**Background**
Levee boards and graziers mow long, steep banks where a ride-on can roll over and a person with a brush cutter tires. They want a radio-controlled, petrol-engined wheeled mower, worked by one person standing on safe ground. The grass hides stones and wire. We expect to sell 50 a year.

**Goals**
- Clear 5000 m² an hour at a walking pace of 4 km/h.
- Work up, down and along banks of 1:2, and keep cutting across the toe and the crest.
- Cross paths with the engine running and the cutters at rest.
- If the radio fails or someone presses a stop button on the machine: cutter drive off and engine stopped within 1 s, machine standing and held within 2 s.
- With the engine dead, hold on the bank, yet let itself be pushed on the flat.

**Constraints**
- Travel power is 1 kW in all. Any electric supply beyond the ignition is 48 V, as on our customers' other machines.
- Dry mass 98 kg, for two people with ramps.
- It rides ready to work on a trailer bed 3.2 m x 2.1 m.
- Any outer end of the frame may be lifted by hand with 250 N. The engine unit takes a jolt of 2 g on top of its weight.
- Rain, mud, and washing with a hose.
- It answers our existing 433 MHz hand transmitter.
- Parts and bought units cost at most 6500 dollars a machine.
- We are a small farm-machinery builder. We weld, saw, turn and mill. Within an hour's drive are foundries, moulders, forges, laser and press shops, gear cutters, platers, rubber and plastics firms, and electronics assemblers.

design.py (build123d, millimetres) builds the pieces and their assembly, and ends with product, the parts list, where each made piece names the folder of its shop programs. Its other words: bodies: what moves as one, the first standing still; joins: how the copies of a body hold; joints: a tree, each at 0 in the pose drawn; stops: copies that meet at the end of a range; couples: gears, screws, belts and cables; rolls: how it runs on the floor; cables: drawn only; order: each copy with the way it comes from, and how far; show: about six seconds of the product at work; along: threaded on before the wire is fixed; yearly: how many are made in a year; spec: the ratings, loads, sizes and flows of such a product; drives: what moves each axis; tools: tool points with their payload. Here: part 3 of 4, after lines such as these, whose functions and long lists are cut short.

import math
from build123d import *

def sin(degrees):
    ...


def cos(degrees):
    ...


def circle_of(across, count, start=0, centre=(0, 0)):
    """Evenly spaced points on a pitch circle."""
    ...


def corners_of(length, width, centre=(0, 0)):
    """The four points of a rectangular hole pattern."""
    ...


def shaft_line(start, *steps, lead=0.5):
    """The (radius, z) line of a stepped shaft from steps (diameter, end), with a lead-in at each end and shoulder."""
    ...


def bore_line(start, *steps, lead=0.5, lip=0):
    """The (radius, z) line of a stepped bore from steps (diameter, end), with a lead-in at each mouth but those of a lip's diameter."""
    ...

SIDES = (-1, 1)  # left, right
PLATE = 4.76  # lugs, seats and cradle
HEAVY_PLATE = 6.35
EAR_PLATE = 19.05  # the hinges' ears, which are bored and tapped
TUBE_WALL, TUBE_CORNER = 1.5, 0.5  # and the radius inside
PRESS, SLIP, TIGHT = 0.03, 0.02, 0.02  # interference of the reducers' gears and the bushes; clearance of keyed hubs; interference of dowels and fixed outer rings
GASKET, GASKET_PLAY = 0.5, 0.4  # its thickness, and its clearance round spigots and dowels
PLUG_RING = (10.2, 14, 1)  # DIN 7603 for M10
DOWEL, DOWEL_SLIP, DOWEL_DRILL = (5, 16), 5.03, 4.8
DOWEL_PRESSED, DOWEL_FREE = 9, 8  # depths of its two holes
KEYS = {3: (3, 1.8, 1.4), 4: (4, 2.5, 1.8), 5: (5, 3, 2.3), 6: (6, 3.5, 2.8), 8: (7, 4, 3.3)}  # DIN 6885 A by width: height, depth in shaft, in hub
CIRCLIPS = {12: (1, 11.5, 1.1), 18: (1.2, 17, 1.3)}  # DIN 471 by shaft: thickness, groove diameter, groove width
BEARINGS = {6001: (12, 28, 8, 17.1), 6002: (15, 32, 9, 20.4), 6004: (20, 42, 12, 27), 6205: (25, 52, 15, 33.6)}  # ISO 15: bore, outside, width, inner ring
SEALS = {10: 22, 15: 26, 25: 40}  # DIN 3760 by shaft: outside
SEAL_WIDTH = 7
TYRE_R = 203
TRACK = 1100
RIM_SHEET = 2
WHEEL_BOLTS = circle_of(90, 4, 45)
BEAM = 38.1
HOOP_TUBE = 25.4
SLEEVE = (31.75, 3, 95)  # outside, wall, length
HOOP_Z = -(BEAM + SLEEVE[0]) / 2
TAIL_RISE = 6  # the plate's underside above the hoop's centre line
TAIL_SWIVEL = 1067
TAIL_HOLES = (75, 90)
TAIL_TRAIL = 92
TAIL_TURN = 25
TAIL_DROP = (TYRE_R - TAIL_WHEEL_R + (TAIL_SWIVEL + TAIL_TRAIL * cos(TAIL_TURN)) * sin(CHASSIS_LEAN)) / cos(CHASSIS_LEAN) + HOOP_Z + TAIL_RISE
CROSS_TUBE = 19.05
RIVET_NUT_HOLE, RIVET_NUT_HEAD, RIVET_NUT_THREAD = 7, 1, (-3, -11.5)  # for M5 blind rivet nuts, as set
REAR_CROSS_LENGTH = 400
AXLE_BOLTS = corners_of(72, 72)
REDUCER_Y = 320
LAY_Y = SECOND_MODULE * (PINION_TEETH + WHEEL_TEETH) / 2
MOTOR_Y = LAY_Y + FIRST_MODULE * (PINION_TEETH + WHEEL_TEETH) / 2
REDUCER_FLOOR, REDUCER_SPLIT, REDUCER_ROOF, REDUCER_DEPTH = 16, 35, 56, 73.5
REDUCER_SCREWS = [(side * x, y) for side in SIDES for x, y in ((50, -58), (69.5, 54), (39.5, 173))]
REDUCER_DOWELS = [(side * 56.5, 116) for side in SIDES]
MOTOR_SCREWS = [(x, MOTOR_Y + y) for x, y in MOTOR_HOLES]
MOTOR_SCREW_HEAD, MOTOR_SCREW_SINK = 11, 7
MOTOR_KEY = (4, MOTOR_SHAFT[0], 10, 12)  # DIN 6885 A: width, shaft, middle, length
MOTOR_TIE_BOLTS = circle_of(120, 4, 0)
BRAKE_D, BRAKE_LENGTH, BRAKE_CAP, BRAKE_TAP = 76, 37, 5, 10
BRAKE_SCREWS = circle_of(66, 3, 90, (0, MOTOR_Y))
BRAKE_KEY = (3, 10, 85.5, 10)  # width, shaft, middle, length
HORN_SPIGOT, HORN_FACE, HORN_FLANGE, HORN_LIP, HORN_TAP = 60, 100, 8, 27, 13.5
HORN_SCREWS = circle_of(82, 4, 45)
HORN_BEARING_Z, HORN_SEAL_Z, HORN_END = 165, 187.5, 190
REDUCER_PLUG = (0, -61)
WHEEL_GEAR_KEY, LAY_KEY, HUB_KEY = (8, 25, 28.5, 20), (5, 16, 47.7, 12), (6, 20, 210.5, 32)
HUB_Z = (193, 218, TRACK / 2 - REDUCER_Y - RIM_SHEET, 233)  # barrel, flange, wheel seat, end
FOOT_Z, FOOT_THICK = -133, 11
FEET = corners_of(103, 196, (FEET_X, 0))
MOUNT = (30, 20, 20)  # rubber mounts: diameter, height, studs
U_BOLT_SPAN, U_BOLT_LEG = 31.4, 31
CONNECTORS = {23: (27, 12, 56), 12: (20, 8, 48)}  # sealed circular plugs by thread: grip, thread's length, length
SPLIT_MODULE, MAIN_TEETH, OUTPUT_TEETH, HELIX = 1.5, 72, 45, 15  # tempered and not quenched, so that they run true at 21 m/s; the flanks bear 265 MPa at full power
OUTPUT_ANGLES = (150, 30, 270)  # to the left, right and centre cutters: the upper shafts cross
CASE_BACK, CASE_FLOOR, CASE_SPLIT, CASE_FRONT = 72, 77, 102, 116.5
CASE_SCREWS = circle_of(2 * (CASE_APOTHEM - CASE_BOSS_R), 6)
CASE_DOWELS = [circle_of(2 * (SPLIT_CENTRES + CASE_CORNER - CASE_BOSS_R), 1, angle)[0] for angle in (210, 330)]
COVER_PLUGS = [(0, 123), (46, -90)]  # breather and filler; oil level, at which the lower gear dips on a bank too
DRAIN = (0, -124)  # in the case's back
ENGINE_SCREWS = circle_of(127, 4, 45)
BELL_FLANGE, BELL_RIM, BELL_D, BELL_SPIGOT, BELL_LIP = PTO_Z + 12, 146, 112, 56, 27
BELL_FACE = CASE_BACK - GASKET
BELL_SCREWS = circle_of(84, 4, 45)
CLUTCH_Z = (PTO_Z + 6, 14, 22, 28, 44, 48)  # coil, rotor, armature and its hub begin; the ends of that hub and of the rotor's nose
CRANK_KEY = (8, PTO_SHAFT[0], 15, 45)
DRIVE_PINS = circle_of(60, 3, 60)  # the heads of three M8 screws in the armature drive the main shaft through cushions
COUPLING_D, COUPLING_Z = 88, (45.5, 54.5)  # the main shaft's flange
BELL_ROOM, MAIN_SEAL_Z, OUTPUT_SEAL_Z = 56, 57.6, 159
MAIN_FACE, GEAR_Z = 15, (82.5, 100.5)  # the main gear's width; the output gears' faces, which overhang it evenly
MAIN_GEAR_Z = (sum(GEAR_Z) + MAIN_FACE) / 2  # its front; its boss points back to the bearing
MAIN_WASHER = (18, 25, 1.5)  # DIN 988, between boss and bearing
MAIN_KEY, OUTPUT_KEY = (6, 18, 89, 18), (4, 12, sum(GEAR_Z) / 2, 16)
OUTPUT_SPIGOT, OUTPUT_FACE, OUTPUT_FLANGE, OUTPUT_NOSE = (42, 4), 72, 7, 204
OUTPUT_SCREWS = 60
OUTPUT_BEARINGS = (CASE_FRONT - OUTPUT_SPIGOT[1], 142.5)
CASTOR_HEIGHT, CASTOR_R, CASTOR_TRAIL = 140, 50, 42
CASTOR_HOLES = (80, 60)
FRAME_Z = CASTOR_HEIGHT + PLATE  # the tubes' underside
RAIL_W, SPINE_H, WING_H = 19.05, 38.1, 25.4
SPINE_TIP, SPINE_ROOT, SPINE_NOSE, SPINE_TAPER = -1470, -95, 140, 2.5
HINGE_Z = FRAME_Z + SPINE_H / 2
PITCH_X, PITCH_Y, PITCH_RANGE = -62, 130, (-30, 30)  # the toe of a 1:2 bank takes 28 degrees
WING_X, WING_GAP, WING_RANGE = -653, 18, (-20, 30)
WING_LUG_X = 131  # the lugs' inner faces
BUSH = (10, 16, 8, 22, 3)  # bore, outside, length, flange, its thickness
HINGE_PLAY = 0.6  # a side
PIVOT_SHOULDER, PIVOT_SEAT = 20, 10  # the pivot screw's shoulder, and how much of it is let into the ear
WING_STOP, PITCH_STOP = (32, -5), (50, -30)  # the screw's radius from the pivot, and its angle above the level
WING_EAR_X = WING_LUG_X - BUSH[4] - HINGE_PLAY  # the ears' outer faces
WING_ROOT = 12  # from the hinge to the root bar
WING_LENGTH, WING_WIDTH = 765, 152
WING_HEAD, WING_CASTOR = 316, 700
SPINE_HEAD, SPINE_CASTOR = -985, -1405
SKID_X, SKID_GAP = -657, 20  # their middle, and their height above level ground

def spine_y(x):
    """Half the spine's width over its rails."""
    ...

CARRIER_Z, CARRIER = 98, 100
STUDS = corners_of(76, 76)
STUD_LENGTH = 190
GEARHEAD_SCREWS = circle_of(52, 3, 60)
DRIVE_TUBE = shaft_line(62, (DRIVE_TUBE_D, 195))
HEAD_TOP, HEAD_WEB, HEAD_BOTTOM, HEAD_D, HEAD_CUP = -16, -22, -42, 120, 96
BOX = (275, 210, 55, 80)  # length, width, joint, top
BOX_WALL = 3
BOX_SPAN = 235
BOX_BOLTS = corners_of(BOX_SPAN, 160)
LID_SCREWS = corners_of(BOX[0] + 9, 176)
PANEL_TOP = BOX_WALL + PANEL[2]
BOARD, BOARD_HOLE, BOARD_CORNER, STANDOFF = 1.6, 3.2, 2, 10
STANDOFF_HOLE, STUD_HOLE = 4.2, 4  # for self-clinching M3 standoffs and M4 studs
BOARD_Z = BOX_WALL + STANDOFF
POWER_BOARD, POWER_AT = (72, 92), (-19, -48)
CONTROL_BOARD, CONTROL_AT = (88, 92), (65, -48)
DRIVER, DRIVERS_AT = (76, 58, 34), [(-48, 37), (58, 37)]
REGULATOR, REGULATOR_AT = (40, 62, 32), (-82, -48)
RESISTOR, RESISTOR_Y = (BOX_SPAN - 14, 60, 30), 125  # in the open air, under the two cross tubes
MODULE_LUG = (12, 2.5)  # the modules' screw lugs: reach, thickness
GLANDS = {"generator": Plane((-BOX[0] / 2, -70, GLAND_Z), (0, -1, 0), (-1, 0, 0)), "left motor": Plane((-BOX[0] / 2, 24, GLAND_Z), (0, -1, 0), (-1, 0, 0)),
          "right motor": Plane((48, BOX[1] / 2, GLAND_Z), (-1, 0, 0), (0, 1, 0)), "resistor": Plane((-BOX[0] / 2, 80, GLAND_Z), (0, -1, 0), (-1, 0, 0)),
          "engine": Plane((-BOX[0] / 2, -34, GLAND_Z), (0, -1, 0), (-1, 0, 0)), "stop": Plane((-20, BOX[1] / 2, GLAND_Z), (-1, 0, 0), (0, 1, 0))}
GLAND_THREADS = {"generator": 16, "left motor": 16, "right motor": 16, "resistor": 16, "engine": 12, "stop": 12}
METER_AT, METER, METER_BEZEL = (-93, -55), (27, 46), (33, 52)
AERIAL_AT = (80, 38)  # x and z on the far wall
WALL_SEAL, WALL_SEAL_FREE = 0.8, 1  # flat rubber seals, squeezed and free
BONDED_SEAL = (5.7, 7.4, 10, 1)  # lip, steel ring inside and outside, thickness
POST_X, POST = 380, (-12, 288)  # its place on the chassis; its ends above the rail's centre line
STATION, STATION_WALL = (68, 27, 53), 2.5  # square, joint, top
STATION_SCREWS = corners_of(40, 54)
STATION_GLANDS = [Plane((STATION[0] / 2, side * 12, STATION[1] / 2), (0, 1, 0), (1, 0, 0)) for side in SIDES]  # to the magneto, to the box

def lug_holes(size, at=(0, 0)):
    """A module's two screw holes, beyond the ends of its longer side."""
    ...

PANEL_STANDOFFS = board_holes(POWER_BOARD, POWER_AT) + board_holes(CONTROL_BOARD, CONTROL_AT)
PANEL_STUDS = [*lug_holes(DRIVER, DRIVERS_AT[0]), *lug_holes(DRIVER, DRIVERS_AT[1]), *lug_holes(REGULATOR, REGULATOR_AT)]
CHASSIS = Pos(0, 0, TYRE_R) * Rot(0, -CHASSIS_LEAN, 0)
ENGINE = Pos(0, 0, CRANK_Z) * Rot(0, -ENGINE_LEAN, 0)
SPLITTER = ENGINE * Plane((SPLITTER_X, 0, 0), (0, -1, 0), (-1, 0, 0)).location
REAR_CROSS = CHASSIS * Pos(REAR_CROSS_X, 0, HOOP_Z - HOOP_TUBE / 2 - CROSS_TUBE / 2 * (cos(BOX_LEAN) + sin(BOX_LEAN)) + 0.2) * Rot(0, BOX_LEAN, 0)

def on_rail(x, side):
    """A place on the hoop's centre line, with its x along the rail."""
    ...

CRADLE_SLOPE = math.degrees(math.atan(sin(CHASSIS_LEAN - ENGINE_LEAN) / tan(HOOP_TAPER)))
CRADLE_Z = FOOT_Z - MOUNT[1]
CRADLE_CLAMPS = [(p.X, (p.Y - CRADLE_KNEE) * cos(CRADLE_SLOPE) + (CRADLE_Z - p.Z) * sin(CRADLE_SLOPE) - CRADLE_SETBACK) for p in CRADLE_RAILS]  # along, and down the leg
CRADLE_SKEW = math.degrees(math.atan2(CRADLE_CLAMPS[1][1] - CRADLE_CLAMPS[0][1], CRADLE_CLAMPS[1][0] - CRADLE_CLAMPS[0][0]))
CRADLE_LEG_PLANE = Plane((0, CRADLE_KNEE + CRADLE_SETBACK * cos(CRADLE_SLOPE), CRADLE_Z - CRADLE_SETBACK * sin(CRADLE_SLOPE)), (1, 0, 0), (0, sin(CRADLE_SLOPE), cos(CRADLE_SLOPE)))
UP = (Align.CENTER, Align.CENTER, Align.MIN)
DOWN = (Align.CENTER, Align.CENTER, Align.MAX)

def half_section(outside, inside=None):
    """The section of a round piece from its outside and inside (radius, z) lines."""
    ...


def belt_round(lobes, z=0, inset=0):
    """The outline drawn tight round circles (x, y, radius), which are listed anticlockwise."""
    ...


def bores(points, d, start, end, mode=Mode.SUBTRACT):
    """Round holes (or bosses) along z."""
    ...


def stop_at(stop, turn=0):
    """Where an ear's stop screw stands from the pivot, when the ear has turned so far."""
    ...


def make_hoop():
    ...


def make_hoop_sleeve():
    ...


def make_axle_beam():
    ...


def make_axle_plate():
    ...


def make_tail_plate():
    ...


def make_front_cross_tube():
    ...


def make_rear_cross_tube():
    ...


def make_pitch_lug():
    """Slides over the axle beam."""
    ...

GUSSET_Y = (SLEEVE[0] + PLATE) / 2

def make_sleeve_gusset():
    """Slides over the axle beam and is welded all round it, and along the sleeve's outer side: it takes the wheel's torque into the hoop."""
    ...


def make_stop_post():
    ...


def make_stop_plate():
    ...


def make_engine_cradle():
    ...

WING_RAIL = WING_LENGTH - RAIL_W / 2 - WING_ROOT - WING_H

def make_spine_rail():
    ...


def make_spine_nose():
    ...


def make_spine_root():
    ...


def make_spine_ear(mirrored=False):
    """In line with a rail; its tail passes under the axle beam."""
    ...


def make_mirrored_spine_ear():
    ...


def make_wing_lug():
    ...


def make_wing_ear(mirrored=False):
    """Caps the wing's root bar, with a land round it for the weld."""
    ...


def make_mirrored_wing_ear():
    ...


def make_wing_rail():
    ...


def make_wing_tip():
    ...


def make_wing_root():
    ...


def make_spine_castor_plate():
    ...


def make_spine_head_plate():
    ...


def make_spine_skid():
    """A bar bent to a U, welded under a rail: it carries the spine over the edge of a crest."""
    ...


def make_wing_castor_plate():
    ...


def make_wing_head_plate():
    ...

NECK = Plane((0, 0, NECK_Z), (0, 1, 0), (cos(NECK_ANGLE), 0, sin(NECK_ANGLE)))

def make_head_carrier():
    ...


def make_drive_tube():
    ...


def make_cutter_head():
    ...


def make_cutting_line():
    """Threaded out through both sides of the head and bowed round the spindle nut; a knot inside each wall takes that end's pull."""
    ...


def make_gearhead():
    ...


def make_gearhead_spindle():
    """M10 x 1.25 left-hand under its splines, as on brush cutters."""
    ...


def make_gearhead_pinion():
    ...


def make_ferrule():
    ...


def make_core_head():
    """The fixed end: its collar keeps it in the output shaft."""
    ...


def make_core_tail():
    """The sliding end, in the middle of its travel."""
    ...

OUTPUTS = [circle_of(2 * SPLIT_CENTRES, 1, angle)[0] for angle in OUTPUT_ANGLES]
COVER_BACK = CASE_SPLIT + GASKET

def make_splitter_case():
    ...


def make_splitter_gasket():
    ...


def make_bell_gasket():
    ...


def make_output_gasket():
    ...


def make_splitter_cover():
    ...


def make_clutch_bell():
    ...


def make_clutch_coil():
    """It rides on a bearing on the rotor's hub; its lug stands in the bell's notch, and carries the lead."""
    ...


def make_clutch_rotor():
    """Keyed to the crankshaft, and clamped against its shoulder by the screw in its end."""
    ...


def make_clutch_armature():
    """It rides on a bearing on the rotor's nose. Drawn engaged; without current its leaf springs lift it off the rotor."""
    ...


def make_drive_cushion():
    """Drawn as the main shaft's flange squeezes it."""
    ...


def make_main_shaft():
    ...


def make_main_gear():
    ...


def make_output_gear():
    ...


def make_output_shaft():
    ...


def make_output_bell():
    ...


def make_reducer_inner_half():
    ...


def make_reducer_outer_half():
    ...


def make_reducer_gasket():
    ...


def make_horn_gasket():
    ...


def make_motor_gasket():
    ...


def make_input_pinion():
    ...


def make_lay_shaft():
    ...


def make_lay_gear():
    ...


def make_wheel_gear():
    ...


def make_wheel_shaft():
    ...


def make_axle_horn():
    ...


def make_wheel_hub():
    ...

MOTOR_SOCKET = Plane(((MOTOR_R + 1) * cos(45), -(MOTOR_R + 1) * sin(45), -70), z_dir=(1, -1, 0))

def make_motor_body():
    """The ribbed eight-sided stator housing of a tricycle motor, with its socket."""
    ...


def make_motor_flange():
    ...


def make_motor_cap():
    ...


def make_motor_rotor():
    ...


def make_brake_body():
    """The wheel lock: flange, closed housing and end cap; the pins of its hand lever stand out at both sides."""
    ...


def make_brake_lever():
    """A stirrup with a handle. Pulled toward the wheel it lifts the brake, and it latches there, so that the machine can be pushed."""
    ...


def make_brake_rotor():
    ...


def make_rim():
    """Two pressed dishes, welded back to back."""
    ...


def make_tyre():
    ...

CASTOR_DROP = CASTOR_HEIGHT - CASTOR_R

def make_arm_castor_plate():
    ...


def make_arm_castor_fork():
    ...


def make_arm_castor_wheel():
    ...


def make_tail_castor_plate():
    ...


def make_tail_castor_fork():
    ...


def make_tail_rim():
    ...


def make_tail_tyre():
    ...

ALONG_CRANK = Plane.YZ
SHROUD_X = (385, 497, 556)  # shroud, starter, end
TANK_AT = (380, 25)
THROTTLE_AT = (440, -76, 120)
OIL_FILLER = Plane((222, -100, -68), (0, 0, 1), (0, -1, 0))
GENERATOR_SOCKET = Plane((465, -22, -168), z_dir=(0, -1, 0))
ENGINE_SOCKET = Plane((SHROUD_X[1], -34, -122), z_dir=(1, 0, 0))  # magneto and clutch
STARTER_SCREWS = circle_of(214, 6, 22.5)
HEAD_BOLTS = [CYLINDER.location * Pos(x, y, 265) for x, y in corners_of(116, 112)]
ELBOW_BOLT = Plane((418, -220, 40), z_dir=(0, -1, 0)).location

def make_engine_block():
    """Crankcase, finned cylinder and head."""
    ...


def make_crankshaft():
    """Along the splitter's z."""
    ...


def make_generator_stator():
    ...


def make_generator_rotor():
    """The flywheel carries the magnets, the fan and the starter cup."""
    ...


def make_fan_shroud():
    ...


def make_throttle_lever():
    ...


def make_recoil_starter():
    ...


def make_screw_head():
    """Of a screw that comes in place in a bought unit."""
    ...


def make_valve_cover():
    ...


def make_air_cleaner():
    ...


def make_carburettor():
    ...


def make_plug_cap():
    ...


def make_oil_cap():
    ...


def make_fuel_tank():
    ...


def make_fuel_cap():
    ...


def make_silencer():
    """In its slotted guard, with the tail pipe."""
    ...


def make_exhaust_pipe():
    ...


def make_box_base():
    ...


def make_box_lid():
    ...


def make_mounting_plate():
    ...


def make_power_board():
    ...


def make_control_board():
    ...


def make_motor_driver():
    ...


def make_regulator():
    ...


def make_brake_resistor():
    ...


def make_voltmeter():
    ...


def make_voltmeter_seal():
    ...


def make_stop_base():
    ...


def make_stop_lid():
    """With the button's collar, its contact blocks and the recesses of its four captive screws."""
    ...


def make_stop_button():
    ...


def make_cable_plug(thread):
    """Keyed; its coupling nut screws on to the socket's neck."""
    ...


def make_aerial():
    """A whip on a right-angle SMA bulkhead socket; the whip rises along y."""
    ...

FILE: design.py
def make_panel_nut(d, flats, thick):
    with BuildPart() as ring:
        with BuildSketch():
            RegularPolygon(flats / 2, 6, major_radius=False)
            Circle(d / 2, mode=Mode.SUBTRACT)
        extrude(amount=thick)
    return ring.part


# ---------------------------------------------------------------- standard parts

HEXAGON = {4: (7, 2.8, 3.2), 5: (8, 3.5, 4.7), 6: (10, 4, 5.2), 8: (13, 5.3, 6.8), 10: (16, 6.4, 8.4), 16: (24, 10, 14.8)}  # by thread: flats, head, nut


def hexagon(flats, start, height):
    """A hexagon with chamfered corners."""
    with BuildSketch(Plane.XY.offset(start)) as section:
        RegularPolygon(flats / 2, 6, major_radius=False)
    extrude(section.sketch, amount=height)
    corner, edge = flats / 2 / cos(30) + 0.05, 0.062 * flats
    revolve(half_section([(flats / 2, start), (corner, start + edge), (corner, start + height - edge), (flats / 2, start + height)]), Axis.Z, mode=Mode.INTERSECT)


def shank(d, length):
    revolve(half_section([(0.4 * d, -length), (d / 2, 0.1 * d - length), (d / 2, 0)]), Axis.Z)


def key_socket(flats, top, depth):
    with BuildSketch(Plane.XY.offset(top)) as section:
        RegularPolygon(flats / 2, 6, major_radius=False)
    extrude(section.sketch, amount=-depth, mode=Mode.SUBTRACT)


def make_cap_screw(d, length):
    head, socket = {4: (7, 3), 5: (8.5, 4), 6: (10, 5), 8: (13, 6)}[d]
    with BuildPart() as screw:
        revolve(half_section([(head / 2, 0), (head / 2, 0.9 * d), (0.45 * head, d)]), Axis.Z)
        key_socket(socket, d, 0.55 * d)
        shank(d, length)
    return screw.part


def make_hex_bolt(d, length):
    with BuildPart() as bolt:
        hexagon(HEXAGON[d][0], 0, HEXAGON[d][1])
        shank(d, length)
    return bolt.part


def make_flange_bolt(d, length, flats, flange, height):
    with BuildPart() as bolt:
        hexagon(flats, 1, height - 1)
        revolve(half_section([(flange / 2, 0), (flange / 2, 1.5), (flats / 2, 3)]), Axis.Z)
        shank(d, length)
    return bolt.part


def make_pan_screw(length):
    with BuildPart() as screw:
        revolve(half_section([(2.8, 0), (2.8, 1.1), (1.6, 2.4)]), Axis.Z)
        with Locations(Pos(0, 0, 2.4), Location((0, 0, 2.4), (0, 0, 90))):
            Box(3, 0.7, 1.4, align=DOWN, mode=Mode.SUBTRACT)
        shank(3, length)
    return screw.part


def make_nut(d, collar=0):
    """collar: the height of a lock nut's nylon insert."""
    flats, _, height = HEXAGON[d]
    with BuildPart() as nut:
        hexagon(flats, 0, height)
        if collar:
            with Locations((0, 0, height)):
                Cone(0.47 * flats, 0.4 * flats, collar, align=UP)
        bores([(0, 0)], d, 0, height + collar)
    return nut.part


def make_flange_nut(d, flats, flange, height):
    with BuildPart() as nut:
        hexagon(flats, 1, height - 1)
        revolve(half_section([(flange / 2, 0), (flange / 2, 1.2), (flats / 2, 2.6)]), Axis.Z)
        bores([(0, 0)], d, 0, height)
    return nut.part


def make_rivet_nut():
    # At its length when set; the collar that its neck forms behind the tube's wall is left out
    r, (start, end) = RIVET_NUT_HOLE / 2, RIVET_NUT_THREAD
    with BuildPart() as nut:
        revolve(half_section([(r - 0.4, end - 1.5), (r, end - 0.9), (r, 0), (5, 0), (5, RIVET_NUT_HEAD)], [(0, end - 1.5), (0, end), (2.5, end), (2.5, start), (2.8, start), (2.8, RIVET_NUT_HEAD)]), Axis.Z)
    return nut.part


def make_tube_plug():
    """Its four ribs are drawn as the bore bends them."""
    outside, wall, _ = SLEEVE
    r = outside / 2 - wall
    ribs = [corner for z in (-11.3, -8.5, -5.7, -2.9) for corner in ((r - 1.2, z), (r + 0.04, z), (r + 0.04, z + 0.9), (r - 1.2, z + 0.9))]
    with BuildPart() as plug:
        revolve(half_section([(r - 1.2, -13), *ribs, (r - 1.2, 0), (outside / 2, 0), (outside / 2, 2.5), (r, 4)], [(r - 2.8, -13), (r - 2.8, 0), (0, 0), (0, 4)]), Axis.Z)
    return plug.part


def make_square_plug():
    """Its three ribs are drawn as the bore bends them."""
    bore = CROSS_TUBE - 2 * TUBE_WALL
    with BuildPart() as plug:
        with BuildSketch():
            RectangleRounded(CROSS_TUBE, CROSS_TUBE, TUBE_WALL + TUBE_CORNER)
        extrude(amount=4, taper=10)
        Box(bore - 2.4, bore - 2.4, 12, align=DOWN)
        with BuildSketch(*[Plane.XY.offset(z) for z in (-10, -7, -4)]):
            RectangleRounded(bore + 0.08, bore + 0.08, 1)
        extrude(amount=0.9)
        Box(bore - 5.6, bore - 5.6, 12, align=DOWN, mode=Mode.SUBTRACT)
    return plug.part


def make_wall_seal(bore, outside):
    """Drawn free, about the middle of the gap that squeezes it."""
    with BuildPart() as seal:
        with BuildSketch(Plane.XY.offset(WALL_SEAL / 2)):
            Circle(outside / 2)
            Circle(bore / 2, mode=Mode.SUBTRACT)
        extrude(amount=WALL_SEAL_FREE / 2, both=True)
    return seal.part


def make_bonded_seal_lip():
    """Drawn free: it stands out of its steel ring on both faces."""
    bore, web, _, thick = BONDED_SEAL
    r, w = bore / 2, web / 2
    with BuildPart() as lip:
        revolve(half_section([(r + 0.45, -0.15), (w, 0), (w, thick), (r + 0.45, thick + 0.15)], [(r + 0.2, -0.15), (r, 0.3), (r, thick - 0.3), (r + 0.2, thick + 0.15)]), Axis.Z)
    return lip.part


def make_ring(bore, outside, thick):
    with BuildPart() as ring:
        revolve(half_section([(outside / 2, 0), (outside / 2, thick)], [(bore / 2, 0), (bore / 2, thick)]), Axis.Z)
    return ring.part


def make_pin(d, length, start=0):
    with BuildPart() as pin:
        revolve(half_section(shaft_line(start, (d, start + length))), Axis.Z)
    return pin.part


def make_key(seat):
    width, _, _, length = seat
    with BuildPart() as key:
        with BuildSketch():
            SlotOverall(length, width)
        extrude(amount=KEYS[width][0])
    return key.part


def make_circlip(shaft):
    thick, groove, _ = CIRCLIPS[shaft]
    with BuildPart() as clip:
        with BuildSketch():
            with Locations((0, 0.03 * shaft)):
                Circle(groove / 2 + 0.12 * shaft)
            with Locations(*[(side * 0.28 * shaft, -groove / 2 - 0.08 * shaft) for side in SIDES]):
                Circle(0.14 * shaft)
                Circle(0.06 * shaft, mode=Mode.SUBTRACT)
            Circle(groove / 2, mode=Mode.SUBTRACT)
            Rectangle(0.27 * shaft, shaft, align=(Align.CENTER, Align.MAX), mode=Mode.SUBTRACT)
        extrude(amount=thick)
    return clip.part


def make_inner_ring(number):
    bore, _, width, ring = BEARINGS[number]
    with BuildPart() as inner:
        revolve(half_section([(ring / 2, 0), (ring / 2, width)], bore_line(0, (bore, width), lead=0.2)), Axis.Z)
    return inner.part


def make_outer_ring(number):
    """With balls and seals."""
    _, outside, width, ring = BEARINGS[number]
    with BuildPart() as outer:
        revolve(half_section(shaft_line(0, (outside, width), lead=0.3), [(ring / 2 + 0.05, 0), (ring / 2 + 0.05, width)]), Axis.Z)
    return outer.part


def make_seal(shaft):
    """The air side lies on z = 0; the rubber jacket is 0.2 over its bore, and the lip is drawn as the shaft opens it."""
    r, outside = shaft / 2, SEALS[shaft] / 2
    with BuildPart() as seal:
        revolve(half_section([(outside - 0.4, 0), (outside + 0.1, 0.7), (outside + 0.1, SEAL_WIDTH - 0.7), (outside - 0.4, SEAL_WIDTH)],
                             [(r + 1.5, 0), (r + 1.4, 2), (r, 5), (r + 1.6, 6.6), (r + 2.6, 6), (r + 2.2, 2), (outside - 1.5, 2), (outside - 1.4, SEAL_WIDTH)]), Axis.Z)
    return seal.part


def make_bush():
    """Sold oversize; its bore is drawn as it closes in an H7 housing."""
    bore, outside, length, flange, thick = BUSH
    with BuildPart() as bush:
        revolve(half_section(shaft_line(thick - length, (outside + PRESS, 0), (flange, thick), lead=0.4), bore_line(thick - length, (bore, thick), lead=0.4)), Axis.Z)
    return bush.part


def make_shoulder_screw():
    top = PIVOT_SHOULDER
    with BuildPart() as screw:
        revolve(half_section([(3.4, -13), (4, -12.4), (4, -2.8), (3.1, -2.8), (3.1, 0), (4.99, 0), (4.99, top), (8, top), (8, top + 6.4), (7.4, top + 7)]), Axis.Z)
        key_socket(5, top + 7, 4.2)
    return screw.part


def make_plug(dome=0):
    """DIN 908 M10 x 1; a breather has a dome in place of the socket."""
    with BuildPart() as plug:
        if dome:
            hexagon(12, 3, dome)
        bores([(0, 0)], 14, 0, 3, mode=Mode.ADD)
        shank(10, 8)
        if not dome:
            key_socket(5, 3, 5)
    return plug.part


def make_u_bolt():
    with BuildPart() as bolt:
        with BuildLine(Plane.YZ) as path:
            Line((-U_BOLT_SPAN / 2, -U_BOLT_LEG), (-U_BOLT_SPAN / 2, 0))
            CenterArc((0, 0), U_BOLT_SPAN / 2, 180, -180)
            Line((U_BOLT_SPAN / 2, 0), (U_BOLT_SPAN / 2, -U_BOLT_LEG))
        with BuildSketch(Plane.XY.offset(-U_BOLT_LEG)):
            with Locations((0, -U_BOLT_SPAN / 2)):
                Circle(3)
        sweep(path=path.line)
    return bolt.part


def make_mount_stud():
    """One of a rubber mount's two plates, with its stud toward -z."""
    with BuildPart() as stud:
        bores([(0, 0)], MOUNT[0], 0, 2, mode=Mode.ADD)
        shank(8, MOUNT[2])
    return stud.part


def make_mount_rubber():
    with BuildPart() as rubber:
        bores([(0, 0)], MOUNT[0], 2, MOUNT[1] - 2, mode=Mode.ADD)
    return rubber.part


def make_gland(thread):
    flats, height, way = {12: (15, 22, 7), 16: (19, 25, 10)}[thread]
    with BuildPart() as gland:
        hexagon(flats, 0, 3.5)
        revolve(half_section([(thread / 2, -8), (thread / 2, 5.5), (0.56 * flats, 5.5), (0.56 * flats, height - 6), (0.4 * flats, height)]), Axis.Z)
        bores([(0, 0)], way, -8, height)
    return gland.part


def make_cable_tie():
    """Round the rail and the cables on its inner side."""
    with BuildPart() as tie:
        extrude(belt_round([(0, 0, HOOP_TUBE / 2 + 1.3), (17, -3, 8.8)]), amount=2.4, both=True)
        with Locations((0, HOOP_TUBE / 2 + 3.4, 0)):
            Box(8, 5.6, 7.9)
        extrude(belt_round([(0, 0, HOOP_TUBE / 2), (17, -3, 7.5)]), amount=5, both=True, mode=Mode.SUBTRACT)
    return tie.part


# ---------------------------------------------------------------- places

FLIP = Rot(180, 0, 0)
REDUCERS = [CHASSIS * Plane((0, side * REDUCER_Y, 0), (-side, 0, 0), (0, side, 0)).location for side in SIDES]
WHEEL_AXES, LAY_AXES, MOTOR_AXES = ([reducer * Pos(0, y) * Rot(0, 0, 90) for reducer in REDUCERS] for y in (0, LAY_Y, MOTOR_Y))  # a tooth of each gear points to the motor
MOTORS = [reducer * Pos(0, MOTOR_Y) for reducer in REDUCERS]
STATORS = [MOTORS[0] * Pos(0, 0, -GASKET), MOTORS[1] * Pos(0, 0, -GASKET) * Rot(0, 0, -90)]  # each with its socket to the tail
TYRES = [Plane((0, side * TRACK / 2, TYRE_R), (0, 0, -1), (0, side, 0)).location for side in SIDES]
SLEEVES = [on_rail(-BEAM / 2, side) for side in SIDES]
POST_FOOT = on_rail(POST_X, 1) * Pos(0, (HOOP_TUBE + CROSS_TUBE) / 2)
STOP_STATION = POST_FOOT * Pos(0, 0, POST[1] + PLATE)
STOP_GLANDS = [STOP_STATION * wall.location for wall in STATION_GLANDS]
CROSS_ENDS = [REAR_CROSS * Plane((0, side * REAR_CROSS_LENGTH / 2, 0), (1, 0, 0), (0, side, 0)).location for side in SIDES]

TAIL_PLATE = CHASSIS * Pos(0, 0, HOOP_Z + TAIL_RISE)
TAIL_CASTOR = TAIL_PLATE * Pos(TAIL_SWIVEL, 0)
TAIL_FORK = TAIL_CASTOR * Rot(0, 0, TAIL_TURN)
TAIL_AXLE = TAIL_FORK * Pos(TAIL_TRAIL, 0, -TAIL_DROP) * Rot(-90, 0, 0)
U_BOLTS = [ENGINE * Plane((0, side * CRADLE_LEG_PLANE.origin.Y, CRADLE_LEG_PLANE.origin.Z), (1, 0, 0), (0, side * sin(CRADLE_SLOPE), cos(CRADLE_SLOPE))).location
           * Pos(x, side * y, HOOP_TUBE / 2) * Rot(0, 0, side * CRADLE_SKEW) for side in SIDES for x, y in CRADLE_CLAMPS]
ENGINE_MOUNTS = [ENGINE * Pos(x, y, CRADLE_Z) for x, y in FEET]
OUTPUT_BELLS = [SPLITTER * Pos(*at) * Rot(0, 0, angle) for angle, at in zip(OUTPUT_ANGLES, OUTPUTS)]
OUTPUT_AXES = [bell * Rot(0, 0, angle * MAIN_TEETH / OUTPUT_TEETH) for angle, bell in zip(OUTPUT_ANGLES, OUTPUT_BELLS)]  # turned into mesh
SPINE_MIDDLE = (SPINE_TIP + SPINE_ROOT) / 2
PITCH = Pos(PITCH_X, 0, HINGE_Z)
SKIDS = [Pos(SKID_X, side * (spine_y(SKID_X) - RAIL_W / 2 / cos(SPINE_TAPER)), FRAME_Z) * Rot(0, 0, side * SPINE_TAPER) for side in SIDES]
WINGS = [Pos(WING_X, side * spine_y(WING_X), HINGE_Z) * Rot(0, 0, side * (90 + SPINE_TAPER)) * Pos(WING_GAP, 0) for side in SIDES]  # x outward from the hinge
WING_TUBES = [wing * Pos(0, 0, (WING_H - SPINE_H) / 2) for wing in WINGS]
HINGES = [(WINGS[0], WING_LUG_X, WING_STOP), (WINGS[1], WING_LUG_X, WING_STOP), (PITCH, PITCH_Y, PITCH_STOP)]
PIVOTS = [hinge * Plane((0, side * y, 0), (1, 0, 0), (0, -side, 0)).location for hinge, y, _ in HINGES for side in SIDES]  # z inward from each lug
STOPS = [hinge * Plane((stop_at(stop)[0], side * y, stop_at(stop)[1]), (1, 0, 0), (0, -side, 0)).location for hinge, y, stop in HINGES for side in SIDES]
EAR_Z = BUSH[4] + HINGE_PLAY
SPINE_EAR_Y, WING_EAR_Y = PITCH_Y - EAR_Z - EAR_PLATE / 2, WING_EAR_X - EAR_PLATE / 2
ARM_CASTORS = [*(wing * Pos(WING_CASTOR, 0, CASTOR_HEIGHT - HINGE_Z) for wing in WINGS), Pos(SPINE_CASTOR, 0, CASTOR_HEIGHT)]
ARM_FORKS = [Pos(castor.position) for castor in ARM_CASTORS]
ARM_AXLES = [fork * Pos(CASTOR_TRAIL, 0, -CASTOR_DROP) * Rot(-90, 0, 0) for fork in ARM_FORKS]
HEADS = [*(wing * Pos(WING_HEAD, 0, CARRIER_Z - HINGE_Z) * Rot(0, 0, 180) for wing in WINGS), Pos(SPINE_HEAD, 0, CARRIER_Z)]
HEAD_SEAT_Z = CASTOR_HEIGHT - CARRIER_Z
NECKS = [head * NECK.location for head in HEADS]
CONTROL_BOX = REAR_CROSS * Pos(-BOX_SPAN / 2, 0, CROSS_TUBE / 2 + RIVET_NUT_HEAD + BONDED_SEAL[3])
GLAND_PLACES = {name: CONTROL_BOX * wall.location for name, wall in GLANDS.items()}
LARGE_GLANDS, SMALL_GLANDS = ([place for name, place in GLAND_PLACES.items() if GLAND_THREADS[name] == d] for d in (16, 12))
AERIAL = CONTROL_BOX * Plane((AERIAL_AT[0], BOX[1] / 2, AERIAL_AT[1]), (-1, 0, 0), (0, 1, 0)).location
BRAKE_RESISTOR = REAR_CROSS * Pos(-BOX_SPAN / 2, RESISTOR_Y, -CROSS_TUBE / 2 - RIVET_NUT_HEAD) * FLIP
MOTOR_PLUGS = [stator * MOTOR_SOCKET.location for stator in STATORS]
GENERATOR_PLUG, ENGINE_PLUG = ENGINE * GENERATOR_SOCKET.location, ENGINE * ENGINE_SOCKET.location
SPLITTER_DRAIN = SPLITTER * Pos(*DRAIN, CASE_BACK) * FLIP
TIES_X = (118, 555)
TIES = [on_rail(x, side) * Plane((0, 0, 0), (0, -side, 0), (-side, 0, 0)).location for side in SIDES for x in TIES_X]


def at(places, z=0, points=((0, 0),), turn=Location()):
    """Each of the points, at height z, in each of the places."""
    return [place * Pos(x, y, z) * turn for place in places for x, y in points]


def put(piece, places, z=0, points=((0, 0),), turn=Location()):
    return [place * piece for place in at(places, z, points, turn)]


def keyed(seat):
    """A key in its seat."""
    width, shaft, z, _ = seat
    return Plane((shaft / 2 - KEYS[width][1], 0, z), (0, 0, 1), (1, 0, 0)).location


def upright(y, thick=PLATE):
    """A plate that stands across y, with its middle there."""
    return Plane.XZ.offset(-y - thick / 2).location


BEARING_PLACES = {
    6001: at(MOTOR_AXES, REDUCER_ROOF),
    6002: [*at(LAY_AXES, REDUCER_FLOOR - 9), *at(LAY_AXES, REDUCER_ROOF), *at(OUTPUT_AXES, OUTPUT_BEARINGS[0]), *at(OUTPUT_AXES, OUTPUT_BEARINGS[1]), *at([SPLITTER], COVER_BACK)],
    6004: [*at(WHEEL_AXES, REDUCER_FLOOR - 12), *at([SPLITTER], CASE_FLOOR - 12)],
    6205: at(WHEEL_AXES, HORN_BEARING_Z),
}

if __name__ == "__main__":
    assembly = Compound(children=[
        *put(make_axle_beam(), [CHASSIS], turn=Rot(0, 0, 90)),  # Axle beam
        *put(make_axle_plate(), REDUCERS, -HEAVY_PLATE),  # Axle plate
        *put(make_pitch_lug(), [PITCH * upright(side * (PITCH_Y + PLATE / 2)) for side in SIDES]),  # Pitch lug
        *put(make_hoop(), [CHASSIS], HOOP_Z),  # Hoop
        *put(make_hoop_sleeve(), SLEEVES),  # Hoop sleeve
        *put(make_sleeve_gusset(), [sleeve * upright(side * GUSSET_Y) for sleeve, side in zip(SLEEVES, SIDES)]),  # Sleeve gusset
        *put(make_tube_plug(), SLEEVES, turn=Rot(0, -90, 0)),  # Tube plug
        *put(make_tail_plate(), [TAIL_PLATE]),  # Tail plate
        *put(make_front_cross_tube(), [REAR_CROSS * Pos(-BOX_SPAN, 0)], turn=Rot(0, 0, -90)),  # Front cross tube
        *put(make_rear_cross_tube(), [REAR_CROSS], turn=Rot(0, 0, -90)),  # Rear cross tube
        *put(make_square_plug(), CROSS_ENDS),  # Cross tube plug
        *put(make_stop_post(), [POST_FOOT], sum(POST) / 2, turn=Rot(0, -90, 0)),  # Stop post
        *put(make_stop_plate(), [STOP_STATION], -PLATE),  # Stop plate
        *put(make_tail_castor_plate(), [TAIL_CASTOR]),  # Tail castor plate
        *put(make_tail_castor_fork(), [TAIL_FORK]),  # Tail castor fork
        *put(make_tail_rim(), [TAIL_AXLE]),  # Tail rim
        *put(make_tail_tyre(), [TAIL_AXLE]),  # Tail tyre
        *put(make_flange_bolt(10, 20, 15, 22.3, 9.2), [TAIL_CASTOR], PLATE, corners_of(*TAIL_HOLES)),  # Tail bolt
        *put(make_flange_nut(10, 15, 21.8, 10), [TAIL_CASTOR], -4, corners_of(*TAIL_HOLES), FLIP),  # Tail nut

        *put(make_reducer_inner_half(), REDUCERS),  # Reducer inner half
        *put(make_reducer_gasket(), REDUCERS, REDUCER_SPLIT),  # Reducer gasket
        *put(make_reducer_outer_half(), REDUCERS),  # Reducer outer half
        *put(make_pin(*DOWEL), REDUCERS, REDUCER_SPLIT - DOWEL_PRESSED, REDUCER_DOWELS),  # Reducer dowel
        *put(make_cap_screw(6, 50), REDUCERS, REDUCER_DEPTH, REDUCER_SCREWS),  # Reducer screw
        *put(make_plug(), REDUCERS, REDUCER_DEPTH + PLUG_RING[2], [REDUCER_PLUG]),  # Reducer plug
        *put(make_ring(*PLUG_RING), [*at(REDUCERS, REDUCER_DEPTH, [REDUCER_PLUG]), *at([SPLITTER], CASE_FRONT, COVER_PLUGS), SPLITTER_DRAIN]),  # Plug ring
        *put(make_hex_bolt(8, 20), REDUCERS, -HEAVY_PLATE, AXLE_BOLTS, FLIP),  # Axle bolt
        *put(make_motor_gasket(), MOTORS, -GASKET),  # Motor gasket
        *put(make_motor_body(), STATORS),  # Motor stator
        *put(make_motor_flange(), MOTORS, -GASKET),  # Motor flange
        *put(make_motor_cap(), MOTORS, -GASKET),  # Motor cap
        *put(make_screw_head(), STATORS, -12, MOTOR_TIE_BOLTS),  # Motor bolt head
        *put(make_cable_plug(23), MOTOR_PLUGS),  # Motor plug
        *put(make_motor_rotor(), MOTOR_AXES, -GASKET),  # Motor rotor
        *put(make_cap_screw(6, 20), REDUCERS, REDUCER_FLOOR - MOTOR_SCREW_SINK, MOTOR_SCREWS),  # Motor screw
        *put(make_input_pinion(), MOTOR_AXES),  # Input pinion
        *put(make_key(MOTOR_KEY), MOTOR_AXES, turn=keyed(MOTOR_KEY)),  # Motor key
        *put(make_seal(10), MOTOR_AXES, REDUCER_DEPTH - 2, turn=FLIP),  # Input seal
        *put(make_brake_body(), MOTORS, REDUCER_DEPTH),  # Brake body
        *put(make_brake_lever(), MOTORS, REDUCER_DEPTH),  # Brake lever
        *put(make_brake_rotor(), MOTOR_AXES, REDUCER_DEPTH),  # Brake rotor
        *put(make_key(BRAKE_KEY), MOTOR_AXES, turn=keyed(BRAKE_KEY)),  # Brake key
        *put(make_cap_screw(4, 45), REDUCERS, REDUCER_DEPTH + BRAKE_LENGTH, BRAKE_SCREWS),  # Brake screw
        *put(make_lay_shaft(), LAY_AXES),  # Lay shaft
        *put(make_lay_gear(), LAY_AXES),  # Lay gear
        *put(make_key(LAY_KEY), LAY_AXES, turn=keyed(LAY_KEY)),  # Lay key
        *put(make_wheel_shaft(), WHEEL_AXES),  # Wheel shaft
        *put(make_wheel_gear(), WHEEL_AXES),  # Wheel gear
        *put(make_key(WHEEL_GEAR_KEY), WHEEL_AXES, turn=keyed(WHEEL_GEAR_KEY)),  # Wheel gear key
        *put(make_horn_gasket(), REDUCERS, REDUCER_DEPTH),  # Horn gasket
        *put(make_axle_horn(), REDUCERS),  # Axle horn
        *put(make_seal(25), WHEEL_AXES, HORN_SEAL_Z, turn=FLIP),  # Horn seal
        *put(make_cap_screw(6, 20), REDUCERS, REDUCER_DEPTH + HORN_FLANGE, HORN_SCREWS),  # Horn screw
        *put(make_wheel_hub(), WHEEL_AXES),  # Wheel hub
        *put(make_key(HUB_KEY), WHEEL_AXES, turn=keyed(HUB_KEY)),  # Hub key
        *put(make_ring(17, 30, 3), WHEEL_AXES, HUB_Z[3]),  # Hub washer
        *put(make_nut(16, 4.8), WHEEL_AXES, HUB_Z[3] + 3),  # Hub nut
        *put(make_rim(), WHEEL_AXES, HUB_Z[2] + RIM_SHEET),  # Rim
        *put(make_tyre(), TYRES),  # Tyre
        *put(make_flange_bolt(10, 16, 15, 22.3, 9.2), WHEEL_AXES, HUB_Z[2] + 2 * RIM_SHEET, WHEEL_BOLTS),  # Wheel bolt

        *put(make_inner_ring(6001), BEARING_PLACES[6001]),  # 6001 inner ring
        *put(make_outer_ring(6001), BEARING_PLACES[6001]),  # 6001 outer ring
        *put(make_inner_ring(6002), BEARING_PLACES[6002]),  # 6002 inner ring
        *put(make_outer_ring(6002), BEARING_PLACES[6002]),  # 6002 outer ring
        *put(make_inner_ring(6004), BEARING_PLACES[6004]),  # 6004 inner ring
        *put(make_outer_ring(6004), BEARING_PLACES[6004]),  # 6004 outer ring
        *put(make_inner_ring(6205), BEARING_PLACES[6205]),  # 6205 inner ring
        *put(make_outer_ring(6205), BEARING_PLACES[6205]),  # 6205 outer ring

        *put(make_engine_cradle(), [ENGINE]),  # Engine cradle
        *put(make_u_bolt(), U_BOLTS),  # U-bolt
        *put(make_nut(6, 1.8), U_BOLTS, -HOOP_TUBE / 2 - PLATE, circle_of(U_BOLT_SPAN, 2, 90), FLIP),  # U-bolt nut
        *put(make_mount_stud(), [*ENGINE_MOUNTS, *at(ENGINE_MOUNTS, MOUNT[1], turn=FLIP)]),  # Mount stud
        *put(make_mount_rubber(), ENGINE_MOUNTS),  # Mount rubber
        *put(make_flange_nut(8, 13, 17.9, 8), [*at(ENGINE_MOUNTS, -PLATE, turn=FLIP), *at(ENGINE_MOUNTS, MOUNT[1] + FOOT_THICK)]),  # Mount nut
        *put(make_engine_block(), [ENGINE]),  # Engine block
        *put(make_crankshaft(), [SPLITTER]),  # Crankshaft
        *put(make_generator_stator(), [ENGINE]),  # Generator stator
        *put(make_generator_rotor(), [ENGINE * ALONG_CRANK.location]),  # Generator rotor
        *put(make_fan_shroud(), [ENGINE]),  # Fan shroud
        *put(make_recoil_starter(), [ENGINE * ALONG_CRANK.location], SHROUD_X[1]),  # Recoil starter
        *put(make_throttle_lever(), [ENGINE * Pos(THROTTLE_AT)]),  # Throttle lever
        *put(make_valve_cover(), [ENGINE]),  # Valve cover
        *put(make_air_cleaner(), [ENGINE]),  # Air cleaner
        *put(make_carburettor(), [ENGINE]),  # Carburettor
        *put(make_plug_cap(), [ENGINE]),  # Spark plug cap
        *put(make_oil_cap(), [ENGINE * OIL_FILLER.location]),  # Oil cap
        *put(make_fuel_tank(), [ENGINE]),  # Fuel tank
        *put(make_fuel_cap(), [ENGINE], 279, [(TANK_AT[0] - 10, TANK_AT[1] + 6)]),  # Fuel cap
        *put(make_silencer(), [ENGINE]),  # Silencer
        *put(make_exhaust_pipe(), [ENGINE]),  # Exhaust pipe
        *put(make_screw_head(), [*at([ENGINE * ALONG_CRANK.location], SHROUD_X[1] + 3, STARTER_SCREWS), *(ENGINE * bolt for bolt in (*HEAD_BOLTS, ELBOW_BOLT))]),  # Engine bolt head
        *put(make_cable_plug(23), [GENERATOR_PLUG]),  # Generator plug
        *put(make_cable_plug(12), [ENGINE_PLUG]),  # Engine plug

        *put(make_clutch_coil(), [SPLITTER]),  # Clutch coil
        *put(make_clutch_rotor(), [SPLITTER]),  # Clutch rotor
        *put(make_clutch_armature(), [SPLITTER]),  # Clutch armature
        *put(make_key(CRANK_KEY), [SPLITTER], turn=keyed(CRANK_KEY)),  # Clutch key
        *put(make_hex_bolt(8, 25), [SPLITTER], CLUTCH_Z[5]),  # Clutch screw
        *put(make_cap_screw(8, 12), [SPLITTER], CLUTCH_Z[4], DRIVE_PINS),  # Drive screw
        *put(make_drive_cushion(), [SPLITTER], COUPLING_Z[0], DRIVE_PINS),  # Drive cushion
        *put(make_clutch_bell(), [SPLITTER]),  # Clutch bell
        *put(make_seal(25), [SPLITTER], MAIN_SEAL_Z),  # Main seal
        *put(make_cap_screw(8, 25), [SPLITTER], BELL_FLANGE, ENGINE_SCREWS),  # Engine screw
        *put(make_main_shaft(), [SPLITTER]),  # Main shaft
        *put(make_ring(*MAIN_WASHER), [SPLITTER], CASE_FLOOR),  # Main washer
        *put(make_main_gear(), [SPLITTER], MAIN_GEAR_Z, turn=FLIP),  # Main gear
        *put(make_key(MAIN_KEY), [SPLITTER], turn=keyed(MAIN_KEY)),  # Main key
        *put(make_circlip(MAIN_KEY[1]), [SPLITTER], MAIN_GEAR_Z),  # Main circlip
        *put(make_bell_gasket(), [SPLITTER], BELL_FACE),  # Bell gasket
        *put(make_splitter_case(), [SPLITTER]),  # Splitter case
        *put(make_cap_screw(6, 14), [SPLITTER], CASE_FLOOR, BELL_SCREWS),  # Case screw
        *put(make_pin(*DOWEL), [SPLITTER], CASE_SPLIT - DOWEL_PRESSED, CASE_DOWELS),  # Splitter dowel
        *put(make_splitter_gasket(), [SPLITTER], CASE_SPLIT),  # Splitter gasket
        *put(make_splitter_cover(), [SPLITTER]),  # Splitter cover
        *put(make_cap_screw(6, 25), [SPLITTER], CASE_FRONT, CASE_SCREWS),  # Cover screw
        *put(make_plug(8), [SPLITTER], CASE_FRONT + PLUG_RING[2], COVER_PLUGS[:1]),  # Breather
        *put(make_plug(), [*at([SPLITTER], CASE_FRONT, COVER_PLUGS[1:]), SPLITTER_DRAIN], PLUG_RING[2]),  # Oil plug
        *put(make_output_gasket(), OUTPUT_BELLS, CASE_FRONT),  # Output gasket
        *put(make_output_bell(), OUTPUT_BELLS),  # Output bell
        *put(make_cap_screw(5, 16), OUTPUT_BELLS, CASE_FRONT + OUTPUT_FLANGE, circle_of(OUTPUT_SCREWS, 3)),  # Output screw
        *put(make_seal(15), OUTPUT_BELLS, OUTPUT_SEAL_Z, turn=FLIP),  # Output seal
        *put(make_output_shaft(), OUTPUT_AXES),  # Output shaft
        *put(make_output_gear(), OUTPUT_AXES),  # Output gear
        *put(make_key(OUTPUT_KEY), OUTPUT_AXES, turn=keyed(OUTPUT_KEY)),  # Output key
        *put(make_circlip(12), OUTPUT_AXES, GEAR_Z[0] - 1),  # Output circlip
        *put(make_ferrule(), [*at(OUTPUT_BELLS, OUTPUT_NOSE), *at(NECKS, DRIVE_TUBE[-1][1])]),  # Ferrule
        *put(make_core_head(), OUTPUT_AXES, OUTPUT_NOSE),  # Core head
        *put(make_core_tail(), NECKS, DRIVE_TUBE[-1][1]),  # Core tail

        *put(make_spine_rail(), [Pos(SPINE_MIDDLE, side * (spine_y(SPINE_MIDDLE) - RAIL_W / 2 / cos(SPINE_TAPER)), HINGE_Z) * Rot(0, 0, side * SPINE_TAPER) * Rot(90 + 90 * side, 0, 0) for side in SIDES]),  # Spine rail
        *put(make_spine_nose(), [Pos(SPINE_TIP + RAIL_W / 2, 0, HINGE_Z)], turn=Rot(0, 0, -90)),  # Spine nose
        *put(make_spine_root(), [Pos(SPINE_ROOT - RAIL_W / 2, 0, HINGE_Z)], turn=Rot(0, 0, 90)),  # Spine root
        *put(make_spine_ear(), [PITCH * upright(-SPINE_EAR_Y, EAR_PLATE)]),  # Spine ear
        *put(make_mirrored_spine_ear(), [PITCH * upright(SPINE_EAR_Y, EAR_PLATE)]),  # Mirrored spine ear
        *put(make_spine_castor_plate(), ARM_CASTORS[2:]),  # Spine castor plate
        *put(make_spine_head_plate(), HEADS[2:], HEAD_SEAT_Z),  # Spine head plate
        *put(make_spine_skid(), SKIDS),  # Spine skid
        *put(make_wing_lug(), [wing * upright(side * (WING_LUG_X + PLATE / 2)) for wing in WINGS for side in SIDES]),  # Wing lug
        *put(make_wing_ear(), [wing * upright(-WING_EAR_Y, EAR_PLATE) for wing in WINGS]),  # Wing ear
        *put(make_mirrored_wing_ear(), [wing * upright(WING_EAR_Y, EAR_PLATE) for wing in WINGS]),  # Mirrored wing ear
        *put(make_wing_root(), WING_TUBES, 0, [(WING_ROOT + WING_H / 2, 0)], Rot(0, 0, 90)),  # Wing root
        *put(make_wing_rail(), [wing * Pos(WING_ROOT + WING_H + WING_RAIL / 2, side * (WING_WIDTH - RAIL_W) / 2) * Rot(90 + 90 * side, 0, 0) for wing in WING_TUBES for side in SIDES]),  # Wing rail
        *put(make_wing_tip(), WING_TUBES, 0, [(WING_LENGTH - RAIL_W / 2, 0)], Rot(0, 0, 90)),  # Wing tip
        *put(make_wing_castor_plate(), ARM_CASTORS[:2]),  # Wing castor plate
        *put(make_wing_head_plate(), HEADS[:2], HEAD_SEAT_Z),  # Wing head plate
        *put(make_bush(), PIVOTS),  # Pivot bush
        *put(make_shoulder_screw(), PIVOTS, EAR_Z + PIVOT_SEAT, turn=FLIP),  # Pivot screw
        *put(make_cap_screw(8, 16), STOPS, EAR_Z, turn=FLIP),  # Stop screw
        *put(make_arm_castor_plate(), ARM_CASTORS),  # Arm castor plate
        *put(make_arm_castor_fork(), ARM_FORKS),  # Arm castor fork
        *put(make_arm_castor_wheel(), ARM_AXLES),  # Arm castor wheel
        *put(make_hex_bolt(8, 20), ARM_CASTORS, -3, corners_of(*CASTOR_HOLES[::-1]), FLIP),  # Castor bolt
        *put(make_flange_nut(8, 13, 17.9, 8), ARM_CASTORS, PLATE, corners_of(*CASTOR_HOLES[::-1])),  # Castor nut

        *put(make_head_carrier(), HEADS, -HEAVY_PLATE),  # Head carrier
        *put(make_pin(8, STUD_LENGTH, -STUD_LENGTH), HEADS, STUD_LENGTH - HEAVY_PLATE, STUDS),  # Height stud
        *put(make_nut(8), HEADS, 0, STUDS),  # Stud lock nut
        *put(make_nut(8), HEADS, HEAD_SEAT_Z, STUDS, FLIP),  # Lower height nut
        *put(make_nut(8), HEADS, HEAD_SEAT_Z + PLATE, STUDS),  # Upper height nut
        *put(make_gearhead(), HEADS),  # Gearhead
        *put(make_gearhead_pinion(), NECKS),  # Gearhead pinion
        *put(make_gearhead_spindle(), HEADS),  # Gearhead spindle
        *put(make_cap_screw(5, 16), HEADS, -HEAVY_PLATE, GEARHEAD_SCREWS, FLIP),  # Gearhead screw
        *put(make_drive_tube(), NECKS),  # Drive tube
        *put(make_cap_screw(5, 16), NECKS, 84, [(9, 24)], Rot(0, 90, 0)),  # Clamp screw
        *put(make_cutter_head(), HEADS),  # Cutter head
        *put(make_flange_nut(10, 15, 21.8, 10), HEADS, HEAD_WEB, turn=FLIP),  # Spindle nut
        *put(make_cutting_line(), HEADS),  # Cutting line

        *put(make_box_base(), [CONTROL_BOX]),  # Box base
        *put(make_box_lid(), [CONTROL_BOX]),  # Box lid
        *put(make_cap_screw(4, 12), [CONTROL_BOX], BOX[2] + 5, LID_SCREWS),  # Lid screw
        *put(make_cap_screw(5, 16), [CONTROL_BOX], PANEL_TOP, BOX_BOLTS),  # Box screw
        *put(make_rivet_nut(), [*at([CONTROL_BOX], -BONDED_SEAL[3], BOX_BOLTS), *at([BRAKE_RESISTOR], 0, lug_holes(RESISTOR))], -RIVET_NUT_HEAD),  # Rivet nut
        *put(make_ring(*BONDED_SEAL[1:]), [CONTROL_BOX], -BONDED_SEAL[3], BOX_BOLTS),  # Foot seal ring
        *put(make_bonded_seal_lip(), [CONTROL_BOX], -BONDED_SEAL[3], BOX_BOLTS),  # Foot seal lip
        *put(make_mounting_plate(), [CONTROL_BOX], BOX_WALL),  # Mounting plate
        *put(make_ring(3, STANDOFF_HOLE, STANDOFF), [CONTROL_BOX], BOX_WALL, PANEL_STANDOFFS),  # Standoff
        *put(make_pin(STUD_HOLE, 12), [CONTROL_BOX], BOX_WALL, PANEL_STUDS),  # Module stud
        *put(make_nut(4, 1.8), [CONTROL_BOX], PANEL_TOP + MODULE_LUG[1], PANEL_STUDS),  # Module nut
        *put(make_power_board(), [CONTROL_BOX], BOARD_Z, [POWER_AT]),  # Power board
        *put(make_control_board(), [CONTROL_BOX], BOARD_Z, [CONTROL_AT]),  # Control board
        *put(make_pan_screw(6), [CONTROL_BOX], BOARD_Z + BOARD, PANEL_STANDOFFS),  # Board screw
        *put(make_motor_driver(), [CONTROL_BOX], PANEL_TOP, DRIVERS_AT),  # Motor driver
        *put(make_regulator(), [CONTROL_BOX], PANEL_TOP, [REGULATOR_AT]),  # Regulator
        *put(make_brake_resistor(), [BRAKE_RESISTOR]),  # Brake resistor
        *put(make_cap_screw(5, 12), [BRAKE_RESISTOR], MODULE_LUG[1], lug_holes(RESISTOR)),  # Resistor screw
        *put(make_voltmeter(), [CONTROL_BOX], BOX[3] + WALL_SEAL, [METER_AT]),  # Voltmeter
        *put(make_voltmeter_seal(), [CONTROL_BOX], BOX[3], [METER_AT]),  # Voltmeter seal

        *put(make_stop_base(), [STOP_STATION]),  # Stop base
        *put(make_stop_lid(), [STOP_STATION]),  # Stop lid
        *put(make_stop_button(), [STOP_STATION], STATION[2]),  # Stop button
        *put(make_cap_screw(4, 8), [STOP_STATION], STATION_WALL, STATION_SCREWS),  # Station screw
        *put(make_aerial(), [AERIAL], WALL_SEAL),  # Aerial
        *put(make_wall_seal(6.35, 10), [AERIAL]),  # Aerial seal
        *put(make_panel_nut(6.35, 8, 2), [AERIAL], -BOX_WALL, turn=FLIP),  # Aerial nut
        *put(make_gland(16), LARGE_GLANDS, WALL_SEAL),  # Large gland
        *put(make_wall_seal(16, 19), LARGE_GLANDS),  # Large gland seal
        *put(make_panel_nut(16, 19, 2.8), LARGE_GLANDS, -BOX_WALL, turn=FLIP),  # Large gland nut
        *put(make_gland(12), SMALL_GLANDS + STOP_GLANDS, WALL_SEAL),  # Small gland
        *put(make_wall_seal(12, 15), SMALL_GLANDS + STOP_GLANDS),  # Small gland seal
        *put(make_panel_nut(12, 15, 2.8), at(SMALL_GLANDS, -BOX_WALL) + at(STOP_GLANDS, -STATION_WALL), turn=FLIP),  # Small gland nut
        *put(make_cable_tie(), TIES),  # Cable tie
    ])


# ---------------------------------------------------------------- the product

YELLOW_ZINC, ZINC, BLACK = "#c9b06e zinc steel", "zinc steel", "black paint"
MILD, STRUCTURAL, GEAR_STEEL, TEMPERED, ALUMINIUM = "mild steel S235", "structural steel S355", "case-hardening steel 16MnCr5", "alloy steel 42CrMo4", "aluminium 6061-T6"
ENGINE_UNIT = "petrol engine 270 cc, 6 kW at 3600 rpm, shaft 25 x 63 with M8 in its end, with 48 V 1.5 kW three-phase flywheel generator"
CLUTCH_UNIT = "electromagnetic mower clutch, engaged by current, 25 N m, 48 V 25 W, bore 25, bearing-mounted, 96 mm"
MOTOR_UNIT = "brushless motor 48 V 500 W, 3000 rpm, 1.6 N m, Hall sensors, sealed shaft"
BRAKE_UNIT = "spring-applied brake 2 N m, 48 V 15 W, bore 10, 76 x 37, flange, closed to IP65, with latching hand release"
GEARHEAD_UNIT = "brush-cutter bevel gearbox 1.24:1, straight teeth for either direction, 25.4 mm clamp, splined spindle M10 x 1.25 left-hand"
SHAFT_UNIT = "flexible shaft, 8 mm brush-cutter core, 5 N m at 3200 rpm, 10000 rpm at most, least bend R 90, laid for anticlockwise drive in 22 mm hose, one fixed and one sliding square end, ferrules M20 x 1.5"
ARM_CASTOR_UNIT = "swivel castor, top plate 100 x 85, 100 x 34 nylon, 140 high, 150 kg"
TAIL_CASTOR_UNIT = "swivel castor, top plate 120 x 105, pneumatic 3.00-4, 150 kg"
WHEEL_UNIT = "wheel 16x8-7, knobbly tubeless tyre on pressed steel rim, 4 x 90"
MOUNT_UNIT = "rubber buffer mount 30 x 20 M8, two studs 20 mm"
BOX_UNIT = "die-cast aluminium enclosure 275 x 210 x 80, IP65 with its lid gasket, drilled to order"
STOP_UNIT = "emergency stop station 68 x 68, 40 mm latching mushroom, 1 NO + 1 NC, 5 A, IP65, drilled to order"
METER_UNIT = "panel voltmeter 5 to 100 V, two-wire, snap-in, IP65 with its gasket"
FOOT_SEAL_UNIT = "bonded seal M5, 5.7 x 10 x 1, nitrile"
AERIAL_UNIT = "whip aerial 433 MHz on SMA bulkhead socket"


def thread(male, d, pitch, start, end):
    return {"male": male, "d": d, "pitch": pitch, "from": list(start), "to": list(end)}


def tapped(points, d, pitch, start, end):
    return [thread(False, d, pitch, (x, y, start), (x, y, end)) for x, y in points]


def made(material, finish, *names):
    return {name: {"folder": name.lower().replace(" ", "_"), "material": material, "finish": finish} for name in names}


def unit(name, material, finish, grams, threads=(), **more):
    return {"bought": name, "material": material, "finish": finish, "grams": grams, **({"threads": list(threads)} if threads else {}), **more}


def standard(name):
    return {"bought": name}


def flange_nut(d, pitch, height, grams):
    return unit(f"serrated flange nut M{d}, class 8, zinc plated, DIN 6923", "steel, class 8", ZINC, grams, tapped([(0, 0)], d, pitch, 0, height))


def key(seat):
    width, _, _, length = seat
    height = KEYS[width][0]
    return unit(f"parallel key DIN6885 A {width} x {height} x {length}, steel C45", "steel C45", "bright steel", round(width * height * length * 0.0072, 1))


def socket_thread(place, d):
    return thread(True, d, 1, place.origin, place.offset(CONNECTORS[d][1]).origin)


def cable_plug(d, rating, finish, grams):
    return unit(f"circular cable plug M{d}, keyed, IP67, {rating}", "brass", finish, grams, tapped([(0, 0)], d, 1, 1, CONNECTORS[d][1]))


def flange_bolt(length, grams):
    return unit(f"serrated hex flange bolt M10 x {length}, class 8.8, zinc plated, DIN 6921", "steel, class 8.8", ZINC, grams, [thread(True, 10, 1.5, (0, 0, -3), (0, 0, -length))])


def circlip(shaft):
    thick, groove, width = CIRCLIPS[shaft]
    return unit(f"shaft circlip DIN 471 {shaft} x {thick}, groove {groove} x {width}", "spring steel", "blackened spring steel", round(shaft * shaft / 330, 1), flexible=True)


def bearing(number, share):
    bore, outside, width, _ = BEARINGS[number]
    grams = {6001: 22, 6002: 30, 6004: 69, 6205: 128}[number]
    closure = "2Z" if number in (6002, 6004) else "2RS"  # those that run in the gears' oil or grease have shields, which don't rub
    return unit(f"ball bearing {number}-{closure}, {bore} x {outside} x {width}", "bearing steel 100Cr6", "steel", round(share * grams))


def seal(shaft, rubber):
    return unit(f"rotary shaft seal {shaft} x {SEALS[shaft]} x {SEAL_WIDTH}, type A, {rubber}", "rubber", "black rubber", round(0.4 * shaft))


PLUG = unit("screw plug DIN908 M10x1, steel, hexagon socket 5", MILD, ZINC, 7.3, [thread(True, 10, 1, (0, 0, 0), (0, 0, -8))])

PIECES = {
    **made(MILD, YELLOW_ZINC, "Axle beam", "Axle plate", "Pitch lug", "Hoop", "Hoop sleeve", "Sleeve gusset", "Tail plate", "Front cross tube", "Rear cross tube", "Stop post", "Stop plate"),
    **made(STRUCTURAL, ZINC, "Spine rail"),
    **made(MILD, ZINC, "Spine nose", "Spine root", "Spine ear", "Mirrored spine ear", "Spine castor plate", "Spine head plate", "Spine skid", "Wing lug"),
